**Background**

A firm that hires out assembly equipment wants a benchtop three-axis dispensing gantry. It lays glue, sealant or grease on parts along a taught path. Units go from customer to customer, are set up by people who don't know them, and get driven into their stops. 600 are needed a year. The maker is a machine builder with machining, sheet-metal, welding and assembly shops, and has suppliers for castings, forgings, plastics, extrusions, coatings, circuit boards and motion parts.

**Goals**

- Working field 400 x 400 mm, with 100 mm of vertical travel, for work up to 400 mm square.
- Work and fixture up to 10 kg, centred within 50 mm of the mounting's middle. Tools from none to 5 kg, centred up to 50 mm ahead of their mounting face.
- 600 mm/s horizontally, reached within 50 mm at full load, and 320 mm/s vertically.
- Repeatability within 0.03 mm.
- At least 140 mm between work mounting and tool mounting with the tool raised.
- Five years of two shifts, 250 days a year, averaging 0.2 m/s.
- A depot changes any motor or belt within an hour with hand tools.

**Constraints**

- At most 650 mm wide, 700 mm deep and 700 mm high without the work; at most 45 kg, for two people to lift.
- 100 to 240 V mains through an IEC 60320 C14 inlet, at most 240 W.
- Existing fixtures take M4 screws on a 40 mm grid, five by four. Existing tool holders take a horizontal row of threads in an upright face: M5 50 mm apart, M4 30 and 15 mm apart.
- Nine-pin connectors for computer and pendant; 24 V signals; a switched dispenser output.
- Emergency stop and guard-door circuit to ISO 13850 and IEC 60204-1. A stop also shuts off the glue and halts horizontal motion within 50 mm. The tool must neither drop nor rise when power fails.
- Indoor benches, with dust and glue drips.

# The design

**What the loads ask**

Reaching 600 mm/s within 50 mm takes 0.6² / (2 x 0.05) = 3.6 m/s². Work of 10 kg on about 1.5 kg of moving table needs 11.5 x 3.6 = 41 N, or 51 N with an estimated 10 N of friction. A 5 kg tool weighs 49 N and hangs well ahead of whatever carries it, so twist matters more than weight. Hire use adds the crash: a loaded table at full speed carries ½ x 11.5 x 0.6² = 2.1 J into its stops.

**Moving the work, not the bridge**

A bridge that travels over still work would move columns, beam, head and tool, about 20.6 kg. That needs 20.6 x 3.6 + 10 = 84 N, more than the chosen motor gives, and both its feet would have to be kept in step. So the work runs front to back on a table, and a fixed bridge carries the head sideways.

A single column with an overhanging arm would leave one side open. At equal length and section, though, its tip sags 16 times as far as the middle of a beam on two supports. Two columns stand 536 mm apart, which leaves room for 400 mm work and for the head's travel, carriage and stops.

**One section for bed and beam**

Both long axes use the same H extrusion in 6063-T6, 114 x 96 mm. The open chamber holds rail, belt and home switch. The other, 59 mm deep, takes the 56 mm motor with 3 mm to spare. A closed box resists twist better but has no way in for a motor.

The H is stiff enough. A 49 N tool 190 mm ahead of the flanges' middle makes 9.3 N m, or 85 N on each of two flanges 109 mm apart. A 96 x 5 mm flange bends about 0.011 mm over 536 mm, so the beam's twist lets the tool sag about 0.04 mm at mid-span. That sag repeats, and teaching the path takes it in. Bed and beam use about 650 m of section a year, which justifies a die.

**Belts at 40 mm a turn**

A screw of 10 mm lead would turn at 3,600 rpm for 600 mm/s, where a stepper has little torque left. A 20-tooth pulley of 2 mm pitch needs 900 rpm, with no reducer. A NEMA 23 motor of 1.2 N m holding torque is taken at 0.5 N m there. At a pitch radius of 6.37 mm that is 79 N against the 51 N needed and about 3 N for its own rotor. The torque at speed on 24 V is still to be tested.

The 9 mm belts are set to 65 N. With the carriage close to its motor, nearly all the thrust comes off one strand, and 51 N still leaves that strand tight.

Each long axis has a 15 mm profile rail with two blocks. X has it hardest: head and 5 kg tool twist its rail with about 10 N m, half on each block, whose balls run about 7.5 mm from the rail's middle. That makes 5,000 / 7.5 = 670 N, and about 850 N with weight and acceleration. If the 4.61 kN is a 50 km rating, life is 50 x (4610/850)³ = 8,000 km. The duty asks for up to 14,400 km, so the X guide is a wearing part if the heaviest tool stays on.

**Stops that must survive hire**

Two polyurethane buffers stand 4 mm beyond each end of X and Y. At about 200 N/mm each they stop the table in about 3.6 mm with the motor still pushing, and the force peaks near 1,440 N. The rails are long enough for that squeeze. The columns back the end blocks of X, but nothing backs those of Y. There the force acts 23 mm up, and the two M4 screws sit 6 mm from the tipping edge, so each takes 1,440 x 23 / (2 x 6) = 2,760 N. That is about the preload of a stainless M4, so the Y blocks need a longer foot with its screws further in.

**A tool that stays where it is**

The vertical axis uses the same size of motor and belt on a 12 mm rail. Two extension springs pull 18 N raised and 46 N lowered, together. The slide weighs 10 N bare and 59 N with 5 kg, so, acceleration aside, the belt carries at most 59 - 18 = 41 N, or 51 N with friction.

Springs alone can't balance every tool: a heavy one would fall and a bare slide would rise. A spring-applied brake of 0.62 N m on the motor's rear shaft holds 0.62 / 0.00637 = 97 N whenever the drive is off.

**Keeping position through repairs**

Two dowels locate each joint between table and tool, apart from those of rails and guide blocks. They are pressed into one piece and enter a hole and a slot in the other with about 0.01 mm of play. The faces at these joints are milled, except where beam and arms meet the columns, whose faces stay as extruded.

The base is an 8 mm 6061 plate, cut by laser and faced on both sides. Table, tool plate, carriages and the head's back plate are milled 6061. Columns, cross arms, front panel, saddle and slide have constant sections, so they are extruded and then milled.

**Skins and drips**

Most covers are steel sheet of 1.2 or 1.5 mm, cut, bent where needed and powder coated. The U of the head cover is too deep for a punch, so the rear part of one cheek is welded on. The front panel's end caps round off in two directions and are moulded in ABS.

A raised cover with skirts stands over the table's slot, and the saddle reaches round it. Drips run off, but the gaps stay open.

**Power, stop and cables**

A bought 24 V, 200 W supply feeds three bought microstepping drivers and our own controller board. Two stop channels each hold a force-guided relay, and the relays stand in series ahead of the drivers. The processor ramps X and Y down in about 25 mm, and the relays cut the drivers after 0.3 s in any case. One channel also drops the Z brake, the other the dispenser output.

Leads for the bridge pass through the left arm, up a channel in the left column and into the beam. Those of Z go on through a 39-link drag chain. At its 35 mm radius the 4.5 mm cable bends at 7.8 diameters, so it must be a flexing type.

**Building and reaching it**

Bed and beam are built and tensioned on the bench. The bed and arms go on the base plate, then the rear panel, left column, beam, right column and head. The shell is slid in under the head and lowered; saddle, cover and table come last.

The Y motor and adjuster are reached through hatches underneath, those of X behind the beam's rear cover. The Z belt is tensioned with its module off the carriage, and the dowels bring the module back.

**Check against the brief**

- Field 400 x 400 x 100 mm: met. Work 400 mm square: met between columns 536 mm apart. A nozzle 50 mm ahead of its mounting face covers all of it only if the work sits 25 mm behind the table's middle, and with the table fully forward the work overhangs the controls, so the emergency stop misses the ready access that ISO 13850 asks for. Emergency stop, buttons and thumbwheel must move to a wired box beside the machine, whose housing and lead have to be worked out.
- Loads of 10 and 5 kg: met by calculation for drives and brake; the guides carry them too, but that of X falls short in life (see below).
- Speeds and 50 mm run-up: to be tested; the assumed torque is enough for them.
- Repeatability 0.03 mm: to be tested. There are no encoders, so lost steps go unnoticed until the next homing.
- Clear height: met, 326 - 166 = 160 mm against 140 mm.
- Size: met, about 587 mm wide over the hole plugs, 614 mm deep and 600 mm high, within 650 x 700 x 700 mm.
- Mass: not yet shown. An estimated 40 kg leaves 45 - 40 = 5 kg for the brakes, clamp and other parts still to come; to be weighed with them.
- Power: to be tested. 24 x 8.4 = 202 W out makes 237 W in at an assumed 85 %, which leaves almost no margin.
- Five years: missed for the X guide if it always carries 5 kg at full overhang, with about 8,000 of 14,400 km. X needs blocks rated for 6.2 kN at 50 km, a tenth above 850 x (14,400 / 50)^(1/3) = 5,610 N, as the load is estimated; longer ones may widen the bridge, which has 650 - 587 = 63 mm to spare. The other guides, belts, chain cables and spring hooks, which see 16 x 23 x 10.8 / (π x 1.2³) = 730 MPa in bending, are to be tested.
- Motor or belt within an hour: to be tested. On a bench the Y hatches would mean tipping a 40 kg machine, so each depot gets a trestle that is open below them. Reaching the Y belt's clamp or the Y rail means taking off table, cover, saddle and shell. A new X belt means taking off the head, which traps the beam's front cover.
- Fixtures, tool holders, connectors, signals, dispenser output and inlet: met, by five by four M4 threads at 40 mm, M5 threads 50 mm and M4 threads 30 and 15 mm apart, two nine-pin ports, 24 V signals, a 7 A relay contact and a C14 inlet.
- Stop standards and 50 mm stop: missed while work can cover the emergency stop, and if the processor fails; the rest is to be assessed and tested. The 25 mm ramp takes about 73 N from the belt, more than its 65 N setting, so tooth jump must be checked. If the processor fails, X and Y can run on 0.6 x 0.3 = 180 mm before the relays act. So either channel must at once cut the drivers, without the ramp, and set power-off brakes on X and Y, for which room has to be found. Braking over 35 mm takes up to 11.5 x 0.6² / 0.07 = 59 N from the belt, if friction gives no help, and leaves 15 mm, or 15 / 600 = 0.025 s, for relay and brake to act; tooth jump and delay are to be tested here too. The glue goes off with one channel only, so a contact stuck there leaves it to the processor; either channel must be able to cut it.
- Tool held on power failure: met at rest, 97 N against 41 N; to be tested in motion, where the brake can load the 65 N belt with up to 97 N. The brake holds through the belt, so a broken Z belt would let the tool go. A spring-applied clamp on the slide, holding 97 N along the Z rail, must replace that brake and needs a longer rail. As it is lifted while the drive is on, a switch must open the stop circuit when the Z belt breaks; how far the tool drops before the clamp grips is to be tested. X and Y coast, at worst into their buffers, until they have their brakes.
- Dust and drips: met for drips falling on the table's slot, as a 132 mm cover spans its 50 mm; missed for fine dust, as only the guide blocks' wipers seal. A fan blowing out would draw more of it in through the gaps, so the fan blows into the base through a foam filter, and the air leaves by vents and gaps. Brush strips must close the gaps and still let saddle and X carriage through; their drag, and the cooling, are to be tested.

Apart from the fan and its filter, I have yet to draw these changes into the model that follows. It isn't released until brakes, Z clamp, belt switch, control box, X guide, Y end blocks, two-channel glue cut-off and brush strips are in.

design.py (build123d, millimetres) builds the pieces and their assembly, and ends with product, the parts list, where each made piece names the folder of its shop programs. Its other words: bodies: what moves as one, the first standing still; joins: how the copies of a body hold; joints: a tree, each at 0 in the pose drawn; couples: gears, screws, belts and cables; springs: their two ends; cables: drawn only; order: each copy with the way it comes from, and how far; show: about six seconds of the product at work; slings: cloth or cord fast to two bodies; yearly: how many are made in a year; spec: the ratings, loads, sizes and flows of such a product; drives: what moves each axis; tools: tool points with their payload; tolerances: datums, sizes and fits that matter, by piece. Part 1 of 4:

FILE: design.py
"""Benchtop three-axis dispensing robot, 400 x 400 x 100 mm of travel."""
import functools
import math
from collections import defaultdict
from contextlib import contextmanager
from typing import NamedTuple

from build123d import *


UP, DOWN, LEFT, RIGHT, FRONT, BACK = (0, 0, 1), (0, 0, -1), (-1, 0, 0), (1, 0, 0), (0, -1, 0), (0, 1, 0)
ON_FLOOR = (Align.CENTER, Align.CENTER, Align.MIN)
HANGING = (Align.CENTER, Align.CENTER, Align.MAX)
PITCH = {3: 0.5, 4: 0.7, 5: 0.8, 6: 1.0}  # ISO coarse threads
CLEARANCE = {3: 3.4, 4: 4.5, 5: 5.5, 6: 6.6}
COUNTERBORE = {3: 6.5, 4: 7.5, 5: 9.5, 6: 11}
FLUSH_CONE = 6.8  # countersink for ISO 10642 M3
DOWEL_L, DOWEL_IN, DOWEL_ROOM, DOWEL_LEAD = 10, 6, 1.5, 0.3  # ISO 2338 m6: two locate each joint between table and tool
DOWEL_PRESS, DOWEL_PLAY, DOWEL_SLOT = 0.01, 0.02, 1.5  # tight in one piece; the other has a hole and a slot, this much wider and longer

# ---- Travel, and where the axes stand
XY_TRAVEL, Z_TRAVEL, OVERRUN, Z_OVERRUN = 400, 100, 4, 2  # the buffers stand an overrun beyond each end
X_AT, Y_AT = -4, 14

# ---- Base
SHEET, THIN_SHEET, BEND_R = 1.5, 1.2, 1.5
FOOT_H, FOOT_D, FOOT_TIP, FOOT_SEAT = 20, 25, 20, 5.6
FEET = [(way * x, y) for way in (-1, 1) for x, y in ((250, 55), (246, 508))]
PLATE_T, PLATE_W, PLATE_FRONT, PLATE_REAR = 8, 528, 3.5, 545
DECK = FOOT_H + PLATE_T  # top of the base plate
SHELL_W, SHELL_L, SHELL_LOW, SHELL_TOP, SHELL_R = 532, 548, 21, 125.5, 21
SHELL_SLOT = (50, 516)  # for the saddle's keel
FRAME_T = 3
FRAME_WINDOWS = [(-150, 172), (0, 80), (150, 172)]  # middle and width
FRAME_WINDOW_Z, FRAME_WINDOW_H = 75, 58
BRACKET_T, BRACKET_LEG, BRACKET_W, BRACKET_HOLE, BRACKET_YS = 2, 20, 30, 11, (110, 390)
HATCH_W, HATCH_YS = 88, [(20, 100), (465, 560)]  # under the Y adjuster, and under the Y motor out through the plate's edge
HATCH_PANEL, HATCH_PITCH, HATCH_Y, HATCH_RELIEF = (120, 100), (105, 80), 220, 11
TRAY_AT, TRAY, TRAY_WINDOW, TRAY_PITCH = (-155, 250), (186, 364), (162, 340), (174, 160)
TRAY_VENT, TRAY_VENTS = (4, 70), [(x + dx, 80) for x in (-27.5, 27.5) for dx in (-8, 0, 8)]
SUPPLY_AT, SUPPLY, SUPPLY_PITCH, SUPPLY_STEP = (160, 260), (115, 215, 30), (50, 150), 17
EARTH_AT, BOND_AT = (238, 405), (226, 385)  # the incoming earth's own screw, and the one for supply and rear panel
CABLE_RING, CABLE_RING_WALL, CABLE_RING_EAR = (25, 8, 60), 2, (-9, -10)  # its opening and depth
CABLE_RINGS = [Location((-238.5, 255)), Location((80, 400.5), 90)]
CLINCH_HOLES = {3: 4.2, 4: 5.4}  # for clinch nuts and standoffs
DRIVER, DRIVER_EAR, DRIVER_PITCH, DRIVER_XS, DRIVER_Y = (28, 96, 61), 9, 105, (-55, 0, 55), 80  # on the tray
BOARD_T = 1.6
CONTROLLER, CONTROLLER_Y, CONTROLLER_PITCH, CONTROLLER_LIFT = (150, 150), -83, (71, 142), 10
CONTROLLER_PLUGS = {
    "x power": (-60, 67), "x signal": (-44, 67), "y power": (-20, 67), "y signal": (16, 67), "z power": (36, 67), "z signal": (54, 67),
    "supply": (68, 19), "fan": (68, 5), "y home": (68, -8),
    "x home": (-68, 25), "z home": (-68, 9), "guard": (-68, -7), "dispenser": (-68, -23), "signals": (-66, -48),
    "program": (-46, -67), "mode": (-27, -67), "purge": (-13, -67), "start": (13, -67), "stop": (27, -67), "serial": (41, -67), "pendant": (57, -67),
}
TRANSFER, TRANSFER_Y, TRANSFER_PITCH, TRANSFER_LIFT = (64, 40), 481, (56, 32), 6  # board in the head
TRANSFER_PLUGS = {"motor in": (4, -13), "home in": (-15, 5), "motor out": (20, 1), "home out": (-17.5, -13), "brake out": (-11, 14)}

# ---- Front panel
PANEL_L, PANEL_LOW, PANEL_H, PANEL_WALL, PANEL_FLANGE = 492, 22, 100, 2.5, 5
PANEL_BROW, PANEL_NOSE, PANEL_APRON, NOSE_R, COVE_R, PANEL_SLOPE = 9.5, 53, 36, 11, 20, 45
NOSE_Z = PANEL_H - (PANEL_NOSE - PANEL_BROW) * math.tan(math.radians(PANEL_SLOPE))
COVE_Z = NOSE_Z - (PANEL_NOSE - PANEL_APRON)
PANEL_LIPS = (19, 88)  # the opening at the back lies between these heights
PANEL_SCREWS = [(x, z) for x in (-220, -100, 100, 220) for z in (13, 93)]
CONTROLS_DOWN = 30  # from the brow, along the sloping face
THUMBWHEEL_X, BUTTON_XS, STOP_X = 69, (104.5, 135.5, 166.5), 214
THUMBWHEEL_BEZEL, THUMBWHEEL_BODY, THUMBWHEEL_CUT = (23.5, 25.5, 2.5), (20.6, 22.6, 28), (21, 23)
BUTTON_THREAD, BUTTON_BEZEL, BUTTON_CAP, BUTTON_DEEP = 19, 22, 14.5, 30
STOP_THREAD, STOP_HEAD, STOP_RISE, STOP_RING, STOP_RING_T, STOP_DEEP = 16, 29, 23, 40, 0.8, 28
PANEL_PLAY = 0.2  # of a control in its hole
PORT_XS, PORT_Z = (130, 197.5), 17
DE9_POSTS, DB25_POSTS, DSUB_H = 25, 47, 8.4  # IEC 60807-3 D-subminiature shells E and B
CAP_W, CAP_R, CAP_BAND, CAP_TAPER, CAP_EDGE, CAP_WALL, CAP_DRAFT = 15, 18, 12, 11, 4, 2.5, 0.7
CAP_BOSS, CAP_BOSS_L, CAP_PILOT, CAP_SCREWS = 5.8, 10, 2.3, [(6.5, 18), (6.5, 70)]
CAP_BLEND = (1.5, 0.7)  # of its edges: outside, inside
CAP_CORE, CAP_CORE_OFF = 3.4, 4.3  # hollows the boss where it meets the wall

# ---- Rear panel
REAR_Z = 66
INLET_X, INLET_CUT, INLET_POSTS = 205, (47.5, 27.5), 40  # IEC 60320 C14 with switch and fuse
FAN_X, FAN, FAN_DEEP, FAN_PITCH, FAN_DUCT = 121, 40, 20, 32, 37.4
REAR_BOND = (190, 114)
SIGNAL_X, SOCKET_XS, SOCKET_THREAD = -121, (-191, -218), 16

# ---- Bridge
SPAN, BRIDGE_Y = 536, 492.5  # between the columns; their middle
COLUMN_T, COLUMN_W, COLUMN_LOW, COLUMN_H, COLUMN_R, COLUMN_CAP_T = 24.5, 105, 22, 445, 1.5, 2
STRIP_W, STRIP_GAP = 48, 0.75
DUCT_Y, DUCT_W, DUCT_DEEP = 11, 20, 17  # cable channel in the column
DUCT_WINDOWS = [(46, 44), (413, 30)]  # height and length of the strip's two cable windows
COLUMN_CAP_YS = (-25, 38)
PLUG_D, PLUG_HEAD, COLUMN_SINK = 11, 12, 10
ARM_H, ARM_WALL, ARM_CORNER, ARM_PORTS = 76, 4, (20, 14), (77, 61)
ARM_FEET, ARM_REAR_PITCH, ARM_GAP = (65, 92), (154, 61), 1  # the gap: to the bed
ARM_FOOT_DOWELS, ARM_END_DOWELS = [(-80, -46), (80, -46)], [(-47.5, 68.5), (47.5, 68.5)]
ARM_WINDOW_X, ARM_REAR_WINDOW, ARM_FRONT_WINDOW, ARM_WINDOW_R = 42, (56, 47), (56, 36), 4
BEAM_Y, BEAM_Z = 442, 406  # the beam's face and middle

# ---- The H section of beam and bed. In an axis, x runs from motor to idler, y across, z out of the open side.
H_W, H_DEEP, H_FLANGE, LIP, LIP_DEEP = 114, 96, 5, 8, 13
WEB, WEB_T = -31, 6
REAR_LIP, REAR_LIP_DEEP, PORT_BOSS = 9, 14, (12, 10)
H_PORTS = [(53, -8), (-53, -8), (50, -42), (-50, -42)]
REAR_SCREW_Y = 52.5
PAD, PAD_TOP, RAIL_SEAT = (5, 25), -25.5, -27
BED_L, BED_Y = 540, 275
BED_FEET = [(x, y) for x in (-240, -140, -45, 45, 140, 240) for y in (-REAR_SCREW_Y, REAR_SCREW_Y)]
BED_DOWELS, BEAM_DOWELS = [(-195, REAR_SCREW_Y), (195, REAR_SCREW_Y)], [(-REAR_SCREW_Y, -89), (REAR_SCREW_Y, -89)]
BED_WAY, BED_WAY_D = (-125, -64.5), 22  # cable way across the bed
BEAM_COVER_W, BEAM_COVER_T, BEAM_COVER_PITCH, COVER_GROOVE = 81, 3, 47, 0.4
REAR_COVER_SCREWS = [(x, y) for x in (-220, 0, 220) for y in (-REAR_SCREW_Y, REAR_SCREW_Y)]
END_PLAY = 0.5  # of covers between the columns
ARM_L = (SPAN - H_W) / 2 - ARM_GAP
ARM_X = (SPAN - ARM_L) / 2


# ---- Drives
class Guide(NamedTuple):
    length: float
    width: float
    height: float
    pitch: float
    holes: int
    top: float  # of the block, above the rail's seat
    gap: float
    block: tuple  # length over the end caps, length of the steel, width
    bolts: tuple
    bolt_deep: float
    apart: float  # the two blocks


GUIDE_15 = Guide(510, 15, 10, 40, 13, 16, 4, (42.1, 26.7, 32), (20, 25), 4, 43)
GUIDE_12 = Guide(190, 12, 8, 25, 8, 13, 3, (34.7, 21.7, 27), (15, 20), 3.5, 42)
RAIL_Y, BELT_Y, BELT_Z = 13, -13, -20.5
CARRIAGE_Z = RAIL_SEAT + GUIDE_15.top  # underside of every carriage
MOTOR, MOTOR_L, MOTOR_PITCH, MOTOR_PILOT, MOTOR_FLANGE, MOTOR_TAIL = 56.4, 56, 47.14, 38.1, 5, 14  # NEMA 23
SHAFT_D, SHAFT_L, SHAFT_FLAT, MOTOR_LEADS = 8, 21, 3.5, 47.6
BRAKE_D, BRAKE_L, BRAKE_PLATE, BRAKE_CIRCLE, BRAKE_DISC, BRAKE_SHAFT = 48, 14, 2, 42, (32, 2.5), 10  # on the Z motor's rear shaft
BELT_PITCH, BELT_W, BELT_BACK, BELT_LAND, BELT_TOOTH = 2, 9, 0.38, 0.25, (1.1, 0.6, 0.7)  # 2GT: root, tip, height
PULLEY_TEETH, PULLEY_GAP, PULLEY_HUB, FLANGE_D, FLANGE_T, TREAD = 20, 4, 6.5, 16, 1, 10
PITCH_R = PULLEY_TEETH * BELT_PITCH / (2 * math.pi)
MOTOR_X, IDLER_X = -238, 254
IDLER_FLANGE, IDLER_BORE, IDLER_RACE = 18, 5, 7.4  # a toothed idler, sold with its two bearings
PIN_SPIGOT, PIN_PRESS, PIN_BODY, PIN_COLLAR, PIN_PLAY = 6, 0.03, 8, 6.5, 0.01
PIN_SEAT = BELT_Z - TREAD / 2 - FLANGE_T - (WEB - WEB_T)
CLIP_GROOVE, CLIP_T, CLIP_D = 3.2, 0.6, 7  # DIN 6799 3.2
PIN_GROOVE = PIN_SEAT + TREAD + 2 * FLANGE_T + 0.1
PIN_TOP = PIN_GROOVE + 1.9
ADJUSTER, ADJUSTER_NOSE, ADJUST = (38, 30, 8), 8, 6
ADJUSTER_LOCKS = [(-14, -9), (-14, 9)]
LUG, LUG_X = (10, 30, 8), -47
LUG_SCREWS = [(0, -9), (0, 9)]
CLAMP_L, CLAMP_H, CLAMP_BACK, CLAMP_JOINT, CLAMP_LAND, CLAMP_CAP_T = 36, 19, 9, 1.1, 9.2, 3
CLAMP_GROOVE, CLAMP_GROOVES, CLAMP_CHANNEL = 1.3, 17, 9.6
CLAMP_CAP_SCREWS = [(x, z) for x in (-13, 13) for z in (-6.7, 6.7)]
CLAMP_SCREWS = [(-6, 5), (6, 5)]
CLAMP_Y = BELT_Y - PITCH_R
CARRIAGE_L, CARRIAGE_W, CARRIAGE_T, CARRIAGE_ARM = 84, 96, 8, 6
BUFFER_D, BUFFER_L, BUFFER_STUD, BUFFER_YS, BUFFER_Z = 10, 10, 8, (-39, 39), -8
# A buffer gives about 200 N/mm. Two stop the loaded table from 600 mm/s in 3.6 mm, one the loaded slide from 320 mm/s in 2.9 mm.
END_BLOCK, END_ARCH, END_ARCH_TOP, END_SCREW_Y = (12, 97, 29), (-23, 26), -11.5, 31
END_X = XY_TRAVEL / 2 + OVERRUN + CARRIAGE_L / 2 + BUFFER_L + END_BLOCK[0] / 2
SENSOR, SENSOR_SLOT, SENSOR_Y, SENSOR_WAY, SENSOR_WAY_D = (26, 13.4, 15), 5, 38, (-230, 34), 12
SENSOR_SCREWS = [(-9.5, -4), (9.5, -4)]
FLAG_T, FLAG_L, FLAG_FOOT, FLAG_BLADE = 1, 16, 10, 11
FLAG_SCREWS = [(-4.5, 6.5), (4.5, 6.5)]

# ---- Table
Y_COVER_W, Y_COVER_L, Y_COVER_TOP, Y_COVER_SKIRT, Y_COVER_PITCH = 132, 542, 153.5, 15.5, 82
COVER_END_T, COVER_END_PITCH, Y_COVER_SCREW_IN = 16, 106, 11
COVER_END_Y = (Y_COVER_L - COVER_END_T) / 2
SADDLE_W, SADDLE_L, SADDLE_LEG, SADDLE_LOW, SADDLE_T, SADDLE_R, KEEL_W = 149, 88, 7, 127.5, 8, 8, 44
KEEL_PITCH, KEEL_DOWELS = (26, 43), [(-10, -36), (-10, 36)]
KEEL_DOWEL_ROOM, KEEL_DOWEL_VENT = 0.8, 2.5  # the seats in the Y carriage are stepped: a ledge keeps each dowel out of the belt
TABLE, TABLE_LOW, TABLE_R, TABLE_GRID, TABLE_PITCH = (190, 146, 10), 156, 3, 40, (142, 70)
BED_TOP = DECK + H_DEEP
KEEL_LOW = BED_TOP + CARRIAGE_Z + CARRIAGE_T

# ---- Head. In the Z axis, x runs down from the raised carriage's middle, y to the right, z forward.
HEAD_W, HEAD_FRONT, HEAD_LOW, HEAD_H, HEAD_R = 87, 360, 343, 257, 4
HEAD_DEEP, HEAD_TOP_DEEP, HEAD_STEP, HEAD_CORNER, LID_FLAP = 76, 146, 159, 5, 20
LID_SCREWS = [(-36, 587), (36, 587)]  # through the lid's flap into the rear cover, whose tall wall springs up to it
HEAD_SCREW_Y, HEAD_SCREW_ZS = 428, (369.5, 550)
Z_FACE, Z_MIDDLE = 394, 493
Z_PLATE_X, Z_PLATE_W, Z_PLATE_T = (-104, 147), 83.8, 10
Z_MOTOR_X, Z_IDLER_X, Z_CLAMP_X, Z_RAIL_X, Z_SENSOR, Z_SENSOR_WAY = -73, 117, -20, 50, (10, -34.5), (-24, -34)
Z_MOTOR_RECESS, Z_ADJUSTER_RECESS = (-110, -43, -50, 17), (48, 128, -30, 4)  # x from, to, y from, to
Z_KEY_GROOVE, Z_RAIL_SEAT = (22, 60, -19, -7), WEB - 1  # for the jack screw's key; the rail lies against the seat's shoulder
Z_RAIL_GROOVE = (-55, 155, RAIL_Y - 8, RAIL_Y + GUIDE_12.width / 2)
GUARD_T, GUARD, GUARD_SCREWS = 1.5, (83, 50.5, 14), [(-25, 9), (25, 9)]  # closes the head's underside behind the slide
Z_MOUNT_X, Z_DOWEL_X = 37.5, 25  # the module's four screws and two dowels, from the head's middle
Z_CARRIAGE, Z_EAR, Z_EAR_X, Z_EAR_Y, Z_EAR_DEEP, Z_EAR_FROM = (80, 66, 20), 20, -16, 39, 12, 27.5
Z_PAD = CARRIAGE_Z - Z_RAIL_SEAT - GUIDE_12.top
Z_STOP, Z_STOP_Y, Z_BUFFER_Z, Z_STOP_PITCH = (15, 13, 19), 34, -17.5, 9
Z_STOP_XS = [Z_EAR_X + way * (Z_EAR / 2 + Z_OVERRUN + BUFFER_L + Z_STOP[0] / 2) + (way > 0) * Z_TRAVEL for way in (-1, 1)]
SLIDE_X, SLIDE_W, SLIDE_DEEP, SLIDE_WEB, SLIDE_FLANGE, SLIDE_PITCH = (-43, 157), 66, 21, 6, 10, (72, 56)
SLIDE_Z = CARRIAGE_Z + Z_CARRIAGE[2]
SLIDE_DOWELS, FOOT_DOWELS = [(-24, -28), (24, -28)], [(-18, 18), (18, 18)]  # to the carriage, and to the tool plate
SHIELD_T, SHIELD_X, SHIELD_SCREW_XS, SHIELD_SCREW_Z = 1, (47, 156.5), (53, 152.5), 4.5
TOOL_PLATE, TOOL_FRONT, TOOL_CORNER, TOOL_SCREW_Y = (86, 35, 10), 350, 2, 373
TOOL_HOLES = {5: (-25, 25), 4: (-15, -7.5, 7.5, 15)}
SPRING_WIRE, SPRING_D, SPRING_COILS, SPRING_FREE, SPRING_Y, SPRING_XS = 1.2, 12, 120, 166, 14, (-97, 143)
# The two springs pull 18 N raised and 46 N lowered, and the slide weighs 10 N bare and 59 N with 5 kg. So belt and motor carry 41 N at most,
# and 51 N with friction. The brake holds 97 N whenever the drive is off.
POST_AF, POST_L, POST_GROOVE, POST_NECK, POST_STUD = 7, 11, 8, 4.5, 5.5
SPRING_HOOK = (POST_AF + SPRING_WIRE) / 2  # from a post's axis to the first coil
SPRING_FITTED = SPRING_XS[1] - SPRING_XS[0] - 2 * SPRING_HOOK
SPRING_BRACKET, SPRING_BRACKET_PITCH = (14, 44, 39), 10
SHELF_W, SHELF_LOW, SHELF_FOOT, SHELF_REAR, SHELF_TOP, SHELF_SCREWS = 66, 495.5, 480, 504.5, 593, [(-25, 486), (25, 486)]
SHELF_WAY, SHELF_WAY_D = (-30, 528), 16
Z_PLATE_REAR = Z_FACE - WEB + Z_PLATE_T

# ---- Drag chain
CHAIN_PITCH, CHAIN_H, CHAIN_W, CHAIN_WALL, CHAIN_Y, CHAIN_START = 15, 12, 26, 1.2, 524, -229
CHAIN_HEADINGS = [0] * 19 + [3, 4, 5, 6, 9, 15, 45, 80, 100, 125, 146, 160, 174, 176, 176, 176, 177, 178, 180, 180]  # of its links
CHAIN_END_L, CHAIN_END_SCREWS, CHAIN_WAY = 27, [(-15, -7.5), (-15, 7.5)], (-15, 22, 9)  # the way: middle, length, width
CHAIN_BRACKET_W, CHAIN_BRACKET_DROP, CHAIN_BRACKET_OFF, CHAIN_BRACKET_SCREWS = 24, 20, 6, [(-6.5, -13), (6.5, -13)]
BEAM_TOP = BEAM_Z + H_W / 2
CHAIN_PINS = [(CHAIN_START + CHAIN_PITCH * sum(math.cos(math.radians(a)) for a in CHAIN_HEADINGS[:k]),
               BEAM_TOP + CHAIN_H / 2 + CHAIN_PITCH * sum(math.sin(math.radians(a)) for a in CHAIN_HEADINGS[:k])) for k in range(len(CHAIN_HEADINGS) + 1)]
CHAIN_BRACKET_AT = (CHAIN_PINS[-1][0] + CHAIN_END_SCREWS[0][0] + CHAIN_BRACKET_OFF, CHAIN_PINS[-1][1] - CHAIN_H / 2)


# ======== Sketch and hole helpers
class Holes(NamedTuple):
    """One row of a hole table: like holes, drilled from the mouths "at" along "way"."""
    at: list
    way: tuple
    d: float
    depth: float
    thread: bool = False
    blind: bool = False
    sink: tuple = None  # counterbore: diameter, depth
    cone: float = 0  # countersink diameter
    ream: bool = False

    @property
    def core(self):
        return self.d - PITCH[self.d] if self.thread else self.d

    @property
    def drilled(self):
        return self.depth + 3 * PITCH[self.d] if self.thread and self.blind else self.depth

    def mouths(self, down=0):
        return [Location(Plane(Vector(p) + Vector(self.way) * down, z_dir=-Vector(self.way))) for p in self.at]

    def seats(self):
        """Where the screws' heads bear."""
        return self.mouths(self.sink[1] if self.sink else 0)


def tapped(at, way, size, depth, blind=True):
    return Holes(at, way, size, depth, thread=True, blind=blind)


def clear(at, way, size, depth, sink=0):
    return Holes(at, way, CLEARANCE[size], depth, sink=(COUNTERBORE[size], sink) if sink else None)


def clinched(at, way, size, depth):
    """Seats of clinch nuts or standoffs, from the face that they are pressed into."""
    return Holes(at, way, CLINCH_HOLES[size], depth, ream=True)


def dowel_seats(at, way, d, room=DOWEL_ROOM):
    """Reamed holes that dowels are pressed into."""
    return Holes(at, way, d, DOWEL_IN + room, blind=True, cone=d + 2 * DOWEL_LEAD, ream=True)


def register(at, way, d):
    """What goes over two dowels: a reamed hole, and a slot that points at it."""
    return Holes(at, way, d + DOWEL_PLAY, DOWEL_L - DOWEL_IN + DOWEL_ROOM, blind=True, cone=d + 2 * DOWEL_LEAD, ream=True)


def grid(pitch, count=(2, 2), about=(0, 0)):
    return [(about[0] + pitch[0] * (i - (count[0] - 1) / 2), about[1] + pitch[1] * (j - (count[1] - 1) / 2)) for i in range(count[0]) for j in range(count[1])]


def shifted(points, dx, dy):
    return [(x + dx, y + dy) for x, y in points]


def at_x(x, points):
    return [(x, y, z) for y, z in points]


def at_y(y, points):
    return [(x, y, z) for x, z in points]


def at_z(z, points):
    return [(x, y, z) for x, y in points]


def outline(corners):
    """A face from its corners (x, y) or (x, y, radius)."""
    edges, ends = [], []
    for k, (x, y, *radius) in enumerate(corners):
        here = Vector(x, y)
        a, b = ((Vector(corners[n % len(corners)][:2]) - here).normalized() for n in (k - 1, k + 1))
        r, half = sum(radius), math.radians(a.get_angle(b)) / 2
        ends.append((here + a * (r / math.tan(half)), here + b * (r / math.tan(half))))
        if r:
            edges.append(Edge.make_three_point_arc(ends[-1][0], here + (a + b).normalized() * (r / math.sin(half) - r), ends[-1][1]))
    edges += [Edge.make_line(ends[k - 1][1], ends[k][0]) for k in range(len(ends)) if (ends[k - 1][1] - ends[k][0]).length > 1e-6]
    face = Face(Wire(edges))
    return face if face.normal_at().Z > 0 else -face


def mirrored(half):
    """The corners of a symmetric outline from those at +x."""
    return half + [(-x, *rest) for x, *rest in reversed(half)]


def channel(width, depth, t, r):
    """The section of a bent U: its back's outside on y = 0, its legs toward -y."""
    w = width / 2
    return [(w, -depth), (w, 0, r + t), (-w, 0, r + t), (-w, -depth), (t - w, -depth), (t - w, -t, r), (w - t, -t, r), (w - t, -depth)]


def angle(leg_x, leg_y, t, r):
    """The section of a bent L, from its outer corner."""
    return [(0, 0, r + t), (leg_x, 0), (leg_x, t), (t, t, r), (t, leg_y), (0, leg_y)]


def turned(profile):
    """A solid of revolution about z from corners (radius, z)."""
    with BuildPart() as solid:
        with BuildSketch(Plane.XZ):
            add(outline(profile))
        revolve(axis=Axis.Z)
    return solid.part


def drill(*rows):
    """Cuts rows of a hole table into the part that is being built."""
    for row in rows:
        mouth = [(row.sink[0] / 2, 0), (row.sink[0] / 2, -row.sink[1]), (row.d / 2, -row.sink[1])] if row.sink else \
            [(row.cone / 2, 0), (row.d / 2, (row.d - row.cone) / 2)] if row.cone else [(row.d / 2, 0)]
        pilot = [(row.core / 2, -row.depth), (row.core / 2, -row.drilled)] if row.drilled > row.depth else []
        cutter = turned([(0, 0), *mouth, (row.d / 2, -row.depth), *pilot, (0, -row.drilled)])
        with Locations(*row.mouths()):
            add(cutter, mode=Mode.SUBTRACT)


def cut_registers(*rows):
    """Cuts the hole and the slot of each register into the part that is being built."""
    for row in rows:
        hole, far = map(Vector, row.at)
        with BuildPart() as cutter:
            with BuildSketch(Plane(far, x_dir=far - hole, z_dir=row.way)):
                SlotCenterToCenter(DOWEL_SLOT, row.d)
            extrude(amount=row.depth)
        add(cutter.part, mode=Mode.SUBTRACT)
        drill(row._replace(at=row.at[:1]))


def slot(length, width):
    """The corners of a slot along x."""
    return mirrored([(length / 2, -width / 2, width / 2), (length / 2, width / 2, width / 2)])


def dsub_outline(posts, play):
    """The D of a D-subminiature shell."""
    w, h = (posts - 8) / 2 + play, DSUB_H / 2 + play
    return mirrored([(w - h * math.tan(math.radians(10)), -h, 2 + play), (w + h * math.tan(math.radians(10)), h, 2 + play)])


# ======== Base
ARM_FEET_AT = [p for x in (-ARM_X, ARM_X) for p in grid(ARM_FEET, (3, 2), (x, BRIDGE_Y))]
HATCHES = [(0, BED_Y + way * HATCH_Y) for way in (-1, 1)]
PLATE_FRAME_HOLES = clear(at_z(0, [(y, BED_Y - x) for x, y in BED_FEET] + ARM_FEET_AT), UP, 5, PLATE_T)
PLATE_SHELL_HOLES = clear(at_z(0, [(way * (SHELL_W / 2 - SHEET - BRACKET_HOLE), y) for way in (-1, 1) for y in BRACKET_YS]), UP, 4, PLATE_T)
PLATE_SUPPLY_HOLES = clear(at_z(0, grid(SUPPLY_PITCH, about=SUPPLY_AT)), UP, 4, PLATE_T)
PLATE_HOLES = [
    PLATE_FRAME_HOLES, PLATE_SHELL_HOLES, PLATE_SUPPLY_HOLES,
    tapped(at_z(0, FEET), UP, 5, PLATE_T, blind=False),
    tapped(at_z(0, [*grid(TRAY_PITCH, (2, 3), TRAY_AT), *[p for at in HATCHES for p in grid(HATCH_PITCH, about=at)]]), UP, 4, PLATE_T, blind=False),
    tapped(at_z(0, [EARTH_AT, BOND_AT]) + [tuple((ring * Pos(CABLE_RING_EAR)).position) for ring in CABLE_RINGS], UP, 4, PLATE_T, blind=False),
]


PLATE_REGISTERS = [register(at_z(PLATE_T, pair), DOWN, 4)
                   for pair in ([(y, BED_Y - x) for x, y in BED_DOWELS], *[shifted(ARM_FOOT_DOWELS, x, BRIDGE_Y) for x in (-ARM_X, ARM_X)])]


def plate_outline():
    with BuildSketch() as sketch:
        with Locations((0, (PLATE_FRONT + PLATE_REAR) / 2)):
            RectangleRounded(PLATE_W, PLATE_REAR - PLATE_FRONT, 2)
        with Locations(TRAY_AT):
            RectangleRounded(*TRAY_WINDOW, 6, mode=Mode.SUBTRACT)
        for front, rear in HATCH_YS:
            with Locations((0, (front + rear) / 2)):
                RectangleRounded(HATCH_W, rear - front, 6, mode=Mode.SUBTRACT)
    return sketch.sketch


def make_base_plate():
    shape = plate_outline()
    with BuildPart() as plate:
        extrude(shape, amount=PLATE_T)
        drill(*PLATE_HOLES)
        cut_registers(*PLATE_REGISTERS)
    return plate.part


HATCH_HOLES = clear(at_z(0, grid(HATCH_PITCH)), UP, 4, SHEET)
HATCH_RELIEFS = Holes([(y, x - HATCH_Y, 0) for x, y in BED_FEET[-2:]], UP, HATCH_RELIEF, SHEET)  # round the heads of the bed's last screws


def make_bottom_panel():
    with BuildPart() as panel:
        with BuildSketch():
            RectangleRounded(*HATCH_PANEL, 4)
        extrude(amount=SHEET)
        drill(HATCH_HOLES, HATCH_RELIEFS)
    return panel.part


TRAY_HOLES = clear(at_z(0, grid(TRAY_PITCH, (2, 3))), UP, 4, SHEET)
TRAY_NUTS = clinched(at_z(0, [p for x in DRIVER_XS for p in grid((0, DRIVER_PITCH), (1, 2), (x, DRIVER_Y))]), UP, 3, SHEET)
TRAY_STANDOFFS = clinched(at_z(0, grid(CONTROLLER_PITCH, (3, 2), (0, CONTROLLER_Y))), UP, 3, SHEET)


def make_control_tray():
    with BuildPart() as tray:
        with BuildSketch():
            RectangleRounded(*TRAY, 4)
            with Locations(*TRAY_VENTS):
                SlotOverall(TRAY_VENT[1], TRAY_VENT[0], rotation=90, mode=Mode.SUBTRACT)
        extrude(amount=SHEET)
        drill(TRAY_HOLES, TRAY_NUTS, TRAY_STANDOFFS)
    return tray.part


def circuit_board(size, holes):
    with BuildPart() as board:
        with BuildSketch():
            Rectangle(*size)
        extrude(amount=BOARD_T)
        drill(holes)
    return board.part


CONTROLLER_HOLES = Holes(at_z(BOARD_T, grid(CONTROLLER_PITCH, (3, 2))), DOWN, 3.2, BOARD_T)
TRANSFER_HOLES = Holes(at_z(BOARD_T, grid(TRANSFER_PITCH)), DOWN, 3.2, BOARD_T)


def make_controller_board():
    return circuit_board(CONTROLLER, CONTROLLER_HOLES)


def make_transfer_board():
    return circuit_board(TRANSFER, TRANSFER_HOLES)


ARM_SECTION = mirrored([(COLUMN_W / 2, 0), (COLUMN_W / 2, ARM_H, COLUMN_R)])
ARM_HOLLOW = mirrored([
    (COLUMN_W / 2 - ARM_CORNER[0], ARM_WALL, 2), (COLUMN_W / 2 - ARM_CORNER[0], ARM_CORNER[1], 3), (COLUMN_W / 2 - ARM_WALL, ARM_CORNER[1], 1),
    (COLUMN_W / 2 - ARM_WALL, ARM_H - ARM_CORNER[1], 1), (COLUMN_W / 2 - ARM_CORNER[0], ARM_H - ARM_CORNER[1], 3), (COLUMN_W / 2 - ARM_CORNER[0], ARM_H - ARM_WALL, 2)])
ARM_HOLES = [
    *[tapped(at_x(way * ARM_L / 2, grid(ARM_PORTS, about=(0, ARM_H / 2))), (-way, 0, 0), 6, 14) for way in (-1, 1)],
    tapped(at_z(0, grid(ARM_FEET, (3, 2))), UP, 5, 9.5),
    tapped(at_y(COLUMN_W / 2, grid(ARM_REAR_PITCH, about=(0, ARM_H / 2))), FRONT, 4, 8),
]
ARM_FOOT_SEATS = dowel_seats(at_z(0, ARM_FOOT_DOWELS), UP, 4)
ARM_END_SEATS = {way: dowel_seats(at_x(way * ARM_L / 2, ARM_END_DOWELS), (-way, 0, 0), 4) for way in (-1, 1)}


def make_cross_arm():
    with BuildPart() as arm:
        with BuildSketch(Plane.YZ):
            add(outline(ARM_SECTION))
            add(outline(ARM_HOLLOW), mode=Mode.SUBTRACT)
        extrude(amount=ARM_L / 2, both=True)
        for way, window in ((1, ARM_FRONT_WINDOW), (-1, ARM_REAR_WINDOW)):
            with BuildSketch(Plane.XZ):
                with Locations((-ARM_WINDOW_X, ARM_H / 2), (ARM_WINDOW_X, ARM_H / 2)):
                    RectangleRounded(*window, ARM_WINDOW_R)
            extrude(amount=way * COLUMN_W, mode=Mode.SUBTRACT)
        drill(*ARM_HOLES, ARM_FOOT_SEATS, *ARM_END_SEATS.values())
    return arm.part


SHELL_H = SHELL_TOP - SHELL_LOW
SHELL_NOTCH = (BRIDGE_Y - COLUMN_W / 2 - 0.5, DECK + ARM_H + 0.3 - SHELL_TOP)  # for the cross arms: front edge, top edge
COVER_END_SCREWS = grid((COVER_END_PITCH, 2 * COVER_END_Y), about=(0, BED_Y))


def make_shell():
    with BuildPart() as shell:
        with BuildSketch(Plane.XZ):
            add(outline(channel(SHELL_W, SHELL_H, SHEET, SHELL_R - SHEET)))
        extrude(amount=-SHELL_L)
        with Locations((0, *SHELL_NOTCH)):
            Box(SHELL_W, SHELL_L, SHELL_H, align=(Align.CENTER, Align.MIN, Align.MAX), mode=Mode.SUBTRACT)
        with BuildSketch():
            with Locations((0, BED_Y)):
                RectangleRounded(*SHELL_SLOT, 2)
        extrude(amount=-SHEET, mode=Mode.SUBTRACT)
        drill(Holes(at_z(0, COVER_END_SCREWS), DOWN, 5, SHEET))
    return shell.part


def bulkhead(play):
    """The outline of a wall across the shell, at its height above the bench."""
    w, top = SHELL_W / 2 - SHEET - play, SHELL_TOP - SHEET - play
    return outline(mirrored([(w, SHELL_LOW), (w, top, SHELL_R - SHEET - play)]))


FRAME_PANEL_HOLES = clear(at_y(FRAME_T, shifted(PANEL_SCREWS, 0, PANEL_LOW)), FRONT, 4, FRAME_T)
FRAME_CAP_HOLES = clear(at_y(FRAME_T, [(way * (PANEL_L / 2 + x), PANEL_LOW + z) for way in (-1, 1) for x, z in CAP_SCREWS]), FRONT, 3, FRAME_T)


def make_front_frame():  # the rim round the panel; its ground weld is left square
    with BuildPart() as frame:
        with BuildSketch(Plane.XZ):
            add(bulkhead(0))
            for x, width in FRAME_WINDOWS:
                with Locations((x, FRAME_WINDOW_Z)):
                    RectangleRounded(width, FRAME_WINDOW_H, 5, mode=Mode.SUBTRACT)
        extrude(amount=-FRAME_T)
        drill(FRAME_PANEL_HOLES, FRAME_CAP_HOLES)
    return frame.part


BRACKET_NUT = clinched([(BRACKET_HOLE, 0, BRACKET_T)], DOWN, 4, BRACKET_T)


def make_shell_bracket():
    with BuildPart() as bracket:
        with BuildSketch(Plane.XZ):
            add(outline(angle(BRACKET_LEG, BRACKET_LEG, BRACKET_T, BEND_R)))
        extrude(amount=BRACKET_W / 2, both=True)
        drill(BRACKET_NUT)
    return bracket.part


REAR_PANEL_HOLES = clear(at_y(SHEET, [
    *[(y, BED_TOP + z) for y, z in H_PORTS[2:]],
    *[p for x in (-ARM_X, ARM_X) for p in grid(ARM_REAR_PITCH, about=(x, DECK + ARM_H / 2))]]), FRONT, 4, SHEET)
REAR_FAN_HOLES = clear(at_y(SHEET, grid((FAN_PITCH, FAN_PITCH), about=(FAN_X, REAR_Z))), FRONT, 3, SHEET)
REAR_BOND_HOLE = clear(at_y(SHEET, [REAR_BOND]), FRONT, 4, SHEET)
INLET_NUTS = clinched(at_y(0, grid((0, INLET_POSTS), (1, 2), (INLET_X, REAR_Z))), BACK, 3, SHEET)
SIGNAL_POST_HOLES = Holes(at_y(SHEET, grid((DB25_POSTS, 0), (2, 1), (SIGNAL_X, REAR_Z))), FRONT, 3.2, SHEET)
GRILLE_SLOT, GRILLE_PITCH = 3.5, 5.5


def make_rear_panel():
    with BuildPart() as panel:
        with BuildSketch(Plane.XZ):
            add(bulkhead(0.4))
            with Locations((INLET_X, REAR_Z)):
                RectangleRounded(*INLET_CUT, 2, mode=Mode.SUBTRACT)
            with Locations((SIGNAL_X, REAR_Z)):
                add(outline(dsub_outline(DB25_POSTS, 0.8)), mode=Mode.SUBTRACT)
            with Locations(*[(x, REAR_Z) for x in SOCKET_XS]):
                Circle((SOCKET_THREAD + PANEL_PLAY) / 2, mode=Mode.SUBTRACT)
            for _, z in grid((0, GRILLE_PITCH), (1, 6)):
                with Locations((FAN_X, REAR_Z + z)):
                    SlotOverall(round(math.sqrt(FAN_DUCT ** 2 - 4 * z * z) - 1), GRILLE_SLOT, mode=Mode.SUBTRACT)
        extrude(amount=-SHEET)
        drill(REAR_PANEL_HOLES, REAR_FAN_HOLES, REAR_BOND_HOLE, INLET_NUTS, SIGNAL_POST_HOLES)
    return panel.part


# ======== Front panel
def panel_face(inset, reach=0):
    """Corners (y, z) down the panel's front from the brow, which may run on by reach."""
    lean = inset * math.tan(math.radians(PANEL_SLOPE / 2))
    return [(lean - PANEL_BROW + reach, PANEL_H - inset + reach), (inset * math.sqrt(2) - PANEL_NOSE, NOSE_Z, NOSE_R - inset),
            (inset - PANEL_APRON, COVE_Z + lean, COVE_R + inset), (inset - PANEL_APRON, inset)]


PANEL_SECTION = [
    (0, PANEL_LIPS[1], 0.5), (0, PANEL_H, 0.5), (*panel_face(0)[0], 3), *panel_face(0)[1:3], (*panel_face(0)[3], 1), (0, 0, 0.5), (0, PANEL_LIPS[0], 0.5),
    (-PANEL_FLANGE, PANEL_LIPS[0], 0.5), (-PANEL_FLANGE, PANEL_WALL, 1), (*panel_face(PANEL_WALL)[3], 1), *panel_face(PANEL_WALL)[2:0:-1],
    (*panel_face(PANEL_WALL)[0], 1), (-PANEL_FLANGE, PANEL_H - PANEL_WALL, 1), (-PANEL_FLANGE, PANEL_LIPS[1], 0.5)]
CONTROL_FACE = Plane(Pos(0, -PANEL_BROW, PANEL_H) * Rot(90 - PANEL_SLOPE, 0, 0) * Pos(0, -CONTROLS_DOWN))
PORT_FACE = Plane((0, -PANEL_APRON, PORT_Z), x_dir=RIGHT, z_dir=FRONT)
PORT_PLAY = 1
PANEL_THREADS = tapped(at_y(0, PANEL_SCREWS), FRONT, 4, PANEL_FLANGE, blind=False)
PORT_POST_HOLES = Holes(at_y(-PANEL_APRON, [p for x in PORT_XS for p in grid((DE9_POSTS, 0), (2, 1), (x, PORT_Z))]), BACK, 3.2, PANEL_WALL)


def make_front_panel():
    with BuildPart() as panel:
        with BuildSketch(Plane.YZ):
            add(outline(PANEL_SECTION))
        extrude(amount=PANEL_L / 2, both=True)
        with BuildSketch(CONTROL_FACE):
            with Locations((THUMBWHEEL_X, 0)):
                RectangleRounded(*THUMBWHEEL_CUT, 2)
            with Locations(*[(x, 0) for x in BUTTON_XS]):
                Circle((BUTTON_THREAD + PANEL_PLAY) / 2)
            with Locations((STOP_X, 0)):
                Circle((STOP_THREAD + PANEL_PLAY) / 2)
        extrude(amount=-PANEL_WALL, mode=Mode.SUBTRACT)
        with BuildSketch(PORT_FACE):
            with Locations(*[(x, 0) for x in PORT_XS]):
                add(outline(dsub_outline(DE9_POSTS, PORT_PLAY)))
        extrude(amount=-PANEL_WALL, mode=Mode.SUBTRACT)
        drill(PANEL_THREADS, PORT_POST_HOLES)
    return panel.part


def is_sharp(edge, faces):
    normals = [face.normal_at(edge @ 0.5) for face in faces if any(edge.is_same(other) for other in face.edges())]
    return normals[0].get_angle(normals[-1]) > 30


@functools.cache
def cap_body(wall):
    """The right end cap as a solid, or with wall the room in it. It runs on into the panel, where it is cut off later."""
    lead, taper = 20, math.tan(math.radians(CAP_TAPER))
    shoulder = outline([(-2 * lead, -lead), (CAP_W - wall, -lead), (CAP_W - wall, PANEL_H - wall, CAP_R - wall), (-2 * lead, PANEL_H - wall)])
    face = panel_face(wall, 5)
    with BuildPart() as body:
        with BuildSketch(Plane.YZ.offset(-lead / 2)):
            add(outline([(-wall, wall), (-wall, face[0][1]), *face]))
        extrude(amount=CAP_W + lead, taper=CAP_DRAFT)
        with BuildSketch(Plane.XZ.shift_origin((CAP_BAND * taper, 0, 0))):
            add(shoulder)
        extrude(amount=2 * PANEL_NOSE, dir=Vector(-taper, -1, 0).normalized(), mode=Mode.INTERSECT)
        if not wall:
            side = body.faces().filter_by(GeomType.PLANE).sort_by(Axis.X)[-1]
            fillet(side.edges().filter_by(GeomType.LINE).sort_by(Axis.Y)[0], CAP_EDGE)
        with BuildSketch(Plane.XZ):
            add(shoulder)
        extrude(amount=2 * PANEL_NOSE, mode=Mode.INTERSECT)
        fillet([edge for edge in body.edges() if edge.bounding_box().max.X > 0 and is_sharp(edge, body.faces())], CAP_BLEND[bool(wall)])
    return body.part


CAP_HOLES = [Holes(at_y(0, shifted(CAP_SCREWS, off, 0)), FRONT, d, CAP_BOSS_L - 1.5, blind=True) for off, d in ((0, CAP_PILOT), (CAP_CORE_OFF, CAP_CORE))]


def cap_bosses():
    with BuildPart() as bosses:
        with BuildSketch(Plane.XZ.offset(CAP_WALL / 2)):
            with Locations(*CAP_SCREWS):
                r, flare, wall = CAP_BOSS / 2, 0.3, CAP_CORE_OFF + CAP_CORE / 2 + CAP_WALL / 4
                add(outline([(-r, flare / 3 - r, r - flare), (wall, -r - flare / 2), (wall, r + flare / 2), (-r, r - flare / 3, r - flare)]))
        extrude(amount=CAP_BOSS_L)
        split(bisect_by=Plane((CAP_W, -CAP_BOSS_L, 0), z_dir=(math.tan(math.radians(2 * CAP_DRAFT)), 1, 0)))
    return bosses.part


@functools.cache
def make_right_end_cap():
    outer, room, bosses = cap_body(0), cap_body(CAP_WALL), cap_bosses()
    with BuildPart() as cap:
        add(outer)
        add(room, mode=Mode.SUBTRACT)
        split(bisect_by=Plane.YZ)
        add(bosses)
        drill(*CAP_HOLES)
    return cap.part


def make_left_end_cap():
    return mirror(make_right_end_cap(), Plane.YZ)


# ======== Columns
COLUMN_SECTION = [
    (0, -COLUMN_W / 2, COLUMN_R), (COLUMN_T, -COLUMN_W / 2, COLUMN_R), (COLUMN_T, COLUMN_W / 2, COLUMN_R), (0, COLUMN_W / 2, COLUMN_R),
    (0, STRIP_W / 2, 0.4), (SHEET, STRIP_W / 2, 0.4), (SHEET, DUCT_Y + DUCT_W / 2, 0.5), (DUCT_DEEP, DUCT_Y + DUCT_W / 2, 2),
    (DUCT_DEEP, DUCT_Y - DUCT_W / 2, 2), (SHEET, DUCT_Y - DUCT_W / 2, 0.5), (SHEET, -STRIP_W / 2, 0.4), (0, -STRIP_W / 2, 0.4)]
COLUMN_BEAM_SCREWS = [(BEAM_Y - z - BRIDGE_Y, BEAM_Z + y - COLUMN_LOW) for y, z in H_PORTS]
COLUMN_ARM_SCREWS = grid(ARM_PORTS, about=(0, DECK + ARM_H / 2 - COLUMN_LOW))


def column_section(side):
    return [(side * x, *rest) for x, *rest in COLUMN_SECTION]


def column_holes(side):
    """For the beam's screws, the arm's screws and the cap's screws."""
    bolted = [Holes(at_x(side * COLUMN_T, points), (-side, 0, 0), CLEARANCE[size], COLUMN_T, sink=(PLUG_D, COLUMN_SINK))
              for size, points in ((5, COLUMN_BEAM_SCREWS), (6, COLUMN_ARM_SCREWS))]
    return [*bolted, tapped([(side * COLUMN_T / 2, y, COLUMN_H) for y in COLUMN_CAP_YS], DOWN, 3, 7)]


def column_registers(side):
    """For the arm's dowels and the beam's."""
    return [register(at_x(0, pair), (side, 0, 0), 4)
            for pair in (shifted(ARM_END_DOWELS, 0, DECK - COLUMN_LOW), [(BEAM_Y - z - BRIDGE_Y, BEAM_Z + y - COLUMN_LOW) for y, z in BEAM_DOWELS])]


@functools.cache
def make_right_column():
    with BuildPart() as column:
        with BuildSketch():
            add(outline(COLUMN_SECTION))
        extrude(amount=COLUMN_H)
        drill(*column_holes(1))
        cut_registers(*column_registers(1))
    return column.part


def make_left_column():
    return mirror(make_right_column(), Plane.YZ)


def make_column_strip():
    with BuildPart() as strip:
        with BuildSketch(Plane.YZ):
            Rectangle(STRIP_W - 2 * STRIP_GAP, COLUMN_H, align=(Align.CENTER, Align.MIN))
            for z, length in DUCT_WINDOWS:
                with Locations((DUCT_Y - 1, z)):
                    RectangleRounded(DUCT_W + 2, length, 3, mode=Mode.SUBTRACT)
        extrude(amount=SHEET)
        drill(Holes(at_x(0, COLUMN_BEAM_SCREWS[2:]), RIGHT, 6, SHEET))
    return strip.part

COLUMN_CAP_HOLES = Holes([(0, y, COLUMN_CAP_T) for y in COLUMN_CAP_YS], DOWN, 4.2, COLUMN_CAP_T, cone=FLUSH_CONE)


def make_column_cap():
    with BuildPart() as cap:
        with BuildSketch():
            RectangleRounded(COLUMN_T, COLUMN_W, COLUMN_R)
        extrude(amount=COLUMN_CAP_T)
        drill(COLUMN_CAP_HOLES)
    return cap.part


# ======== Beam, bed and what the three drives share
H_SECTION = mirrored([
    (H_W / 2 - H_FLANGE, WEB, 2), (H_W / 2 - H_FLANGE, -LIP_DEEP - 3, 1), (H_W / 2 - LIP, -LIP_DEEP, 1), (H_W / 2 - LIP, 0, 0.5), (H_W / 2, 0, 2),
    (H_W / 2, -H_DEEP), (H_W / 2 - REAR_LIP, -H_DEEP), (H_W / 2 - REAR_LIP, REAR_LIP_DEEP - H_DEEP, 1), (H_W / 2 - H_FLANGE, REAR_LIP_DEEP + 4 - H_DEEP, 1),
    (H_W / 2 - H_FLANGE, WEB - WEB_T - PORT_BOSS[1] - 4, 1), (H_W / 2 - PORT_BOSS[0], WEB - WEB_T - PORT_BOSS[1], 1), (H_W / 2 - PORT_BOSS[0], WEB - WEB_T, 1),
]) + [(PAD[0], WEB, 0.5), (PAD[0], PAD_TOP, 0.5), (PAD[1], PAD_TOP, 0.5), (PAD[1], WEB, 0.5)]
PILOT_BORE = MOTOR_PILOT + 0.1
PIN_SLOT = (PIN_BODY + 0.2 + ADJUST, PIN_BODY + 0.2)


def rail_screws(guide, x=0):
    return grid((guide.pitch, 0), (guide.holes, 1), (x, RAIL_Y))


def block_screws(guide):
    return [p for way in (-1, 1) for p in grid(guide.bolts, about=(way * guide.apart / 2, RAIL_Y))]


def motor_screws(x):
    return grid((MOTOR_PITCH, MOTOR_PITCH), about=(x, BELT_Y))


def tensioner_screws(x):
    return shifted(ADJUSTER_LOCKS, x, BELT_Y) + shifted(LUG_SCREWS, x + LUG_X, BELT_Y)


WEB_HOLES = [
    tapped(at_z(RAIL_SEAT, rail_screws(GUIDE_15)), DOWN, 3, RAIL_SEAT - WEB + WEB_T, blind=False),
    tapped(at_z(RAIL_SEAT, motor_screws(MOTOR_X)[1::2]), DOWN, 4, RAIL_SEAT - WEB + WEB_T, blind=False),
    tapped(at_z(WEB, motor_screws(MOTOR_X)[::2] + tensioner_screws(IDLER_X) + grid((2 * END_X, 2 * END_SCREW_Y))), DOWN, 4, WEB_T, blind=False),
    tapped(at_z(WEB, shifted(SENSOR_SCREWS, -XY_TRAVEL / 2, SENSOR_Y)), DOWN, 3, WEB_T, blind=False),
    Holes(at_z(WEB, [SENSOR_WAY]), DOWN, SENSOR_WAY_D, WEB_T),
]
BEAM_HOLES = [
    *[tapped(at_x(way * SPAN / 2, H_PORTS), (-way, 0, 0), 5, 13) for way in (-1, 1)],
    tapped(at_z(-H_DEEP, REAR_COVER_SCREWS), UP, 3, 7),
    tapped([(CHAIN_START + x, H_W / 2, BEAM_Y - CHAIN_Y - y) for x, y in CHAIN_END_SCREWS], FRONT, 3, REAR_LIP, blind=False),
]
BEAM_SEATS = [dowel_seats(at_x(way * SPAN / 2, BEAM_DOWELS), (-way, 0, 0), 4) for way in (-1, 1)]
BED_SEATS = dowel_seats(at_z(-H_DEEP, BED_DOWELS), UP, 4)
BEAM_WAY = (CHAIN_START + CHAIN_WAY[0], BEAM_Y - CHAIN_Y)
BED_HOLES = [
    tapped(at_z(-H_DEEP, BED_FEET), UP, 5, 9.5),
    tapped(at_z(0, grid((2 * COVER_END_Y, COVER_END_PITCH))), DOWN, 4, 8),
    tapped(at_x(-BED_L / 2, H_PORTS[2:]), RIGHT, 4, 8),
    *[Holes(at_y(way * H_W / 2, [BED_WAY]), (0, -way, 0), BED_WAY_D, H_FLANGE) for way in (-1, 1)],
]


def axis_body(length):
    """The H section with the rail's seat, the motor's bore and the idler's slot."""
    with BuildPart() as body:
        with BuildSketch(Plane.YZ):
            add(outline(H_SECTION))
        extrude(amount=length / 2, both=True)
        with Locations((0, RAIL_Y + GUIDE_15.width / 2, RAIL_SEAT)):
            Box(length, 2 * GUIDE_15.width, PAD_TOP - RAIL_SEAT, align=(Align.CENTER, Align.MAX, Align.MIN), mode=Mode.SUBTRACT)
        with BuildSketch(Plane.XY.offset(RAIL_SEAT)):
            with Locations((MOTOR_X, BELT_Y)):
                Circle(PILOT_BORE / 2)
            with Locations((IDLER_X, BELT_Y)):
                SlotOverall(*PIN_SLOT)
        extrude(amount=WEB - WEB_T - RAIL_SEAT, mode=Mode.SUBTRACT)
        drill(*WEB_HOLES)
    return body.part


def make_x_beam():
    body = axis_body(SPAN)
    with BuildPart() as beam:
        add(body)
        with BuildSketch(Plane.XZ.offset(-H_W / 2)):
            with Locations(BEAM_WAY):
                SlotOverall(*CHAIN_WAY[1:])
        extrude(amount=REAR_LIP, mode=Mode.SUBTRACT)
        drill(*BEAM_HOLES, *BEAM_SEATS)
    return beam.part


def make_y_bed():
    body = axis_body(BED_L)
    with BuildPart() as bed:
        add(body)
        drill(*BED_HOLES, BED_SEATS)
    return bed.part


BEAM_COVER_SECTION = mirrored([
    (BEAM_COVER_W / 2, -BEAM_COVER_T, 0.5), (BEAM_COVER_W / 2, 0, 0.5),
    (BEAM_COVER_PITCH / 2 + COVER_GROOVE, 0), (BEAM_COVER_PITCH / 2, -COVER_GROOVE), (BEAM_COVER_PITCH / 2 - COVER_GROOVE, 0)])
BEAM_COVER_HOLES = clear(at_z(0, grid((2 * END_X, BEAM_COVER_PITCH))), DOWN, 3, BEAM_COVER_T)
REAR_COVER_HOLES = clear(at_z(0, REAR_COVER_SCREWS), UP, 3, THIN_SHEET)


def make_beam_front_cover():
    with BuildPart() as cover:
        with BuildSketch(Plane.YZ):
            add(outline(BEAM_COVER_SECTION))
        extrude(amount=SPAN / 2 - END_PLAY, both=True)
        drill(BEAM_COVER_HOLES)
    return cover.part


def make_beam_rear_cover():
    with BuildPart() as cover:
        with BuildSketch():
            RectangleRounded(SPAN - 2 * END_PLAY, H_W - 2 * END_PLAY, 1.5)
        extrude(amount=THIN_SHEET)
        drill(REAR_COVER_HOLES)
    return cover.part


END_BLOCK_SECTION = [
    (END_BLOCK[1] / 2, 0, 1), (END_BLOCK[1] / 2, END_BLOCK[2], 1), (-END_BLOCK[1] / 2, END_BLOCK[2], 1), (-END_BLOCK[1] / 2, 0, 1),
    (END_ARCH[0], 0), (END_ARCH[0], END_ARCH_TOP - WEB, 3.5), (END_ARCH[1], END_ARCH_TOP - WEB, 3.5), (END_ARCH[1], 0)]
END_BLOCK_HOLES = [
    clear(at_z(END_BLOCK[2], [(0, -END_SCREW_Y), (0, END_SCREW_Y)]), DOWN, 4, END_BLOCK[2], sink=4.5),
    tapped(at_z(END_BLOCK[2], grid((0, BEAM_COVER_PITCH), (1, 2))), DOWN, 3, 6),
    tapped([(END_BLOCK[0] / 2, y, BUFFER_Z - WEB) for y in BUFFER_YS], LEFT, 4, END_BLOCK[0], blind=False),
]


def make_end_block():
    with BuildPart() as block:
        with BuildSketch(Plane.YZ):
            add(outline(END_BLOCK_SECTION))
        extrude(amount=END_BLOCK[0] / 2, both=True)
        drill(*END_BLOCK_HOLES)
    return block.part


CARRIAGE_HOLES = [clear(at_z(CARRIAGE_T, screws), DOWN, 3, CARRIAGE_T, sink=3.5) for screws in (block_screws(GUIDE_15), shifted(CLAMP_SCREWS, 0, CLAMP_Y))]
X_ARM_TOP = BEAM_Y - Z_PLATE_REAR - CARRIAGE_Z
X_ARM_Y = (CARRIAGE_W - CARRIAGE_ARM) / 2
X_CARRIAGE_SECTION = mirrored([(CARRIAGE_W / 2, 0), (CARRIAGE_W / 2, X_ARM_TOP), (CARRIAGE_W / 2 - CARRIAGE_ARM, X_ARM_TOP), (CARRIAGE_W / 2 - CARRIAGE_ARM, CARRIAGE_T)])
X_CARRIAGE_HOLES = [
    *CARRIAGE_HOLES,
    tapped(at_z(X_ARM_TOP, grid((2 * Z_MOUNT_X, 2 * X_ARM_Y))), DOWN, 4, 11.5),
    tapped(at_z(0, shifted(FLAG_SCREWS, 0, SENSOR_Y)), UP, 3, 6),
]
Y_CARRIAGE_DOWELS = [(-y, x, CARRIAGE_T) for x, y in KEEL_DOWELS]
Y_CARRIAGE_HOLES = [
    *CARRIAGE_HOLES,
    tapped(at_z(CARRIAGE_T, grid(KEEL_PITCH[::-1])), DOWN, 4, CARRIAGE_T, blind=False),
    tapped(at_z(CARRIAGE_T, shifted(FLAG_SCREWS, 0, SENSOR_Y)), DOWN, 3, CARRIAGE_T, blind=False),
    Holes(Y_CARRIAGE_DOWELS, DOWN, KEEL_DOWEL_VENT, CARRIAGE_T),
]
X_CARRIAGE_SEATS = dowel_seats(at_z(X_ARM_TOP, grid((0, 2 * X_ARM_Y), (1, 2), (Z_DOWEL_X, 0))), DOWN, 3)
Y_CARRIAGE_SEATS = dowel_seats(Y_CARRIAGE_DOWELS, DOWN, 4, KEEL_DOWEL_ROOM)


def make_x_carriage():
    with BuildPart() as carriage:
        with BuildSketch(Plane.YZ):
            add(outline(X_CARRIAGE_SECTION))
        extrude(amount=CARRIAGE_L / 2, both=True)
        drill(*X_CARRIAGE_HOLES, X_CARRIAGE_SEATS)
    return carriage.part


def make_y_carriage():
    with BuildPart() as carriage:
        with BuildSketch():
            RectangleRounded(CARRIAGE_L, CARRIAGE_W, 2)
        extrude(amount=CARRIAGE_T)
        drill(*Y_CARRIAGE_HOLES, Y_CARRIAGE_SEATS)
    return carriage.part


# The belt's pitch line runs along x of the clamp; the teeth face +y.
CLAMP_BASE_HOLES = [
    tapped(at_y(CLAMP_JOINT, CLAMP_CAP_SCREWS), BACK, 3, CLAMP_BACK - CLAMP_JOINT, blind=False),
    tapped(at_z(CLAMP_H / 2, CLAMP_SCREWS), DOWN, 3, 11),
]
CLAMP_CAP_HOLES = clear(at_y(-BELT_BACK - CLAMP_CAP_T, CLAMP_CAP_SCREWS), BACK, 3, CLAMP_CAP_T + BELT_BACK + CLAMP_JOINT)


def make_clamp_base():
    with BuildPart() as base:
        with BuildSketch(Plane.XZ.offset(-CLAMP_BACK)):
            RectangleRounded(CLAMP_L, CLAMP_H, 1)
        extrude(amount=CLAMP_BACK - CLAMP_JOINT)
        with BuildSketch(Plane.XZ.offset(-CLAMP_JOINT)):
            Rectangle(CLAMP_L, CLAMP_LAND)
            with GridLocations(BELT_PITCH, 0, CLAMP_GROOVES + 2, 1):
                Rectangle(CLAMP_GROOVE, CLAMP_LAND, mode=Mode.SUBTRACT)
        extrude(amount=CLAMP_JOINT - BELT_LAND)
        drill(*CLAMP_BASE_HOLES)
    return base.part
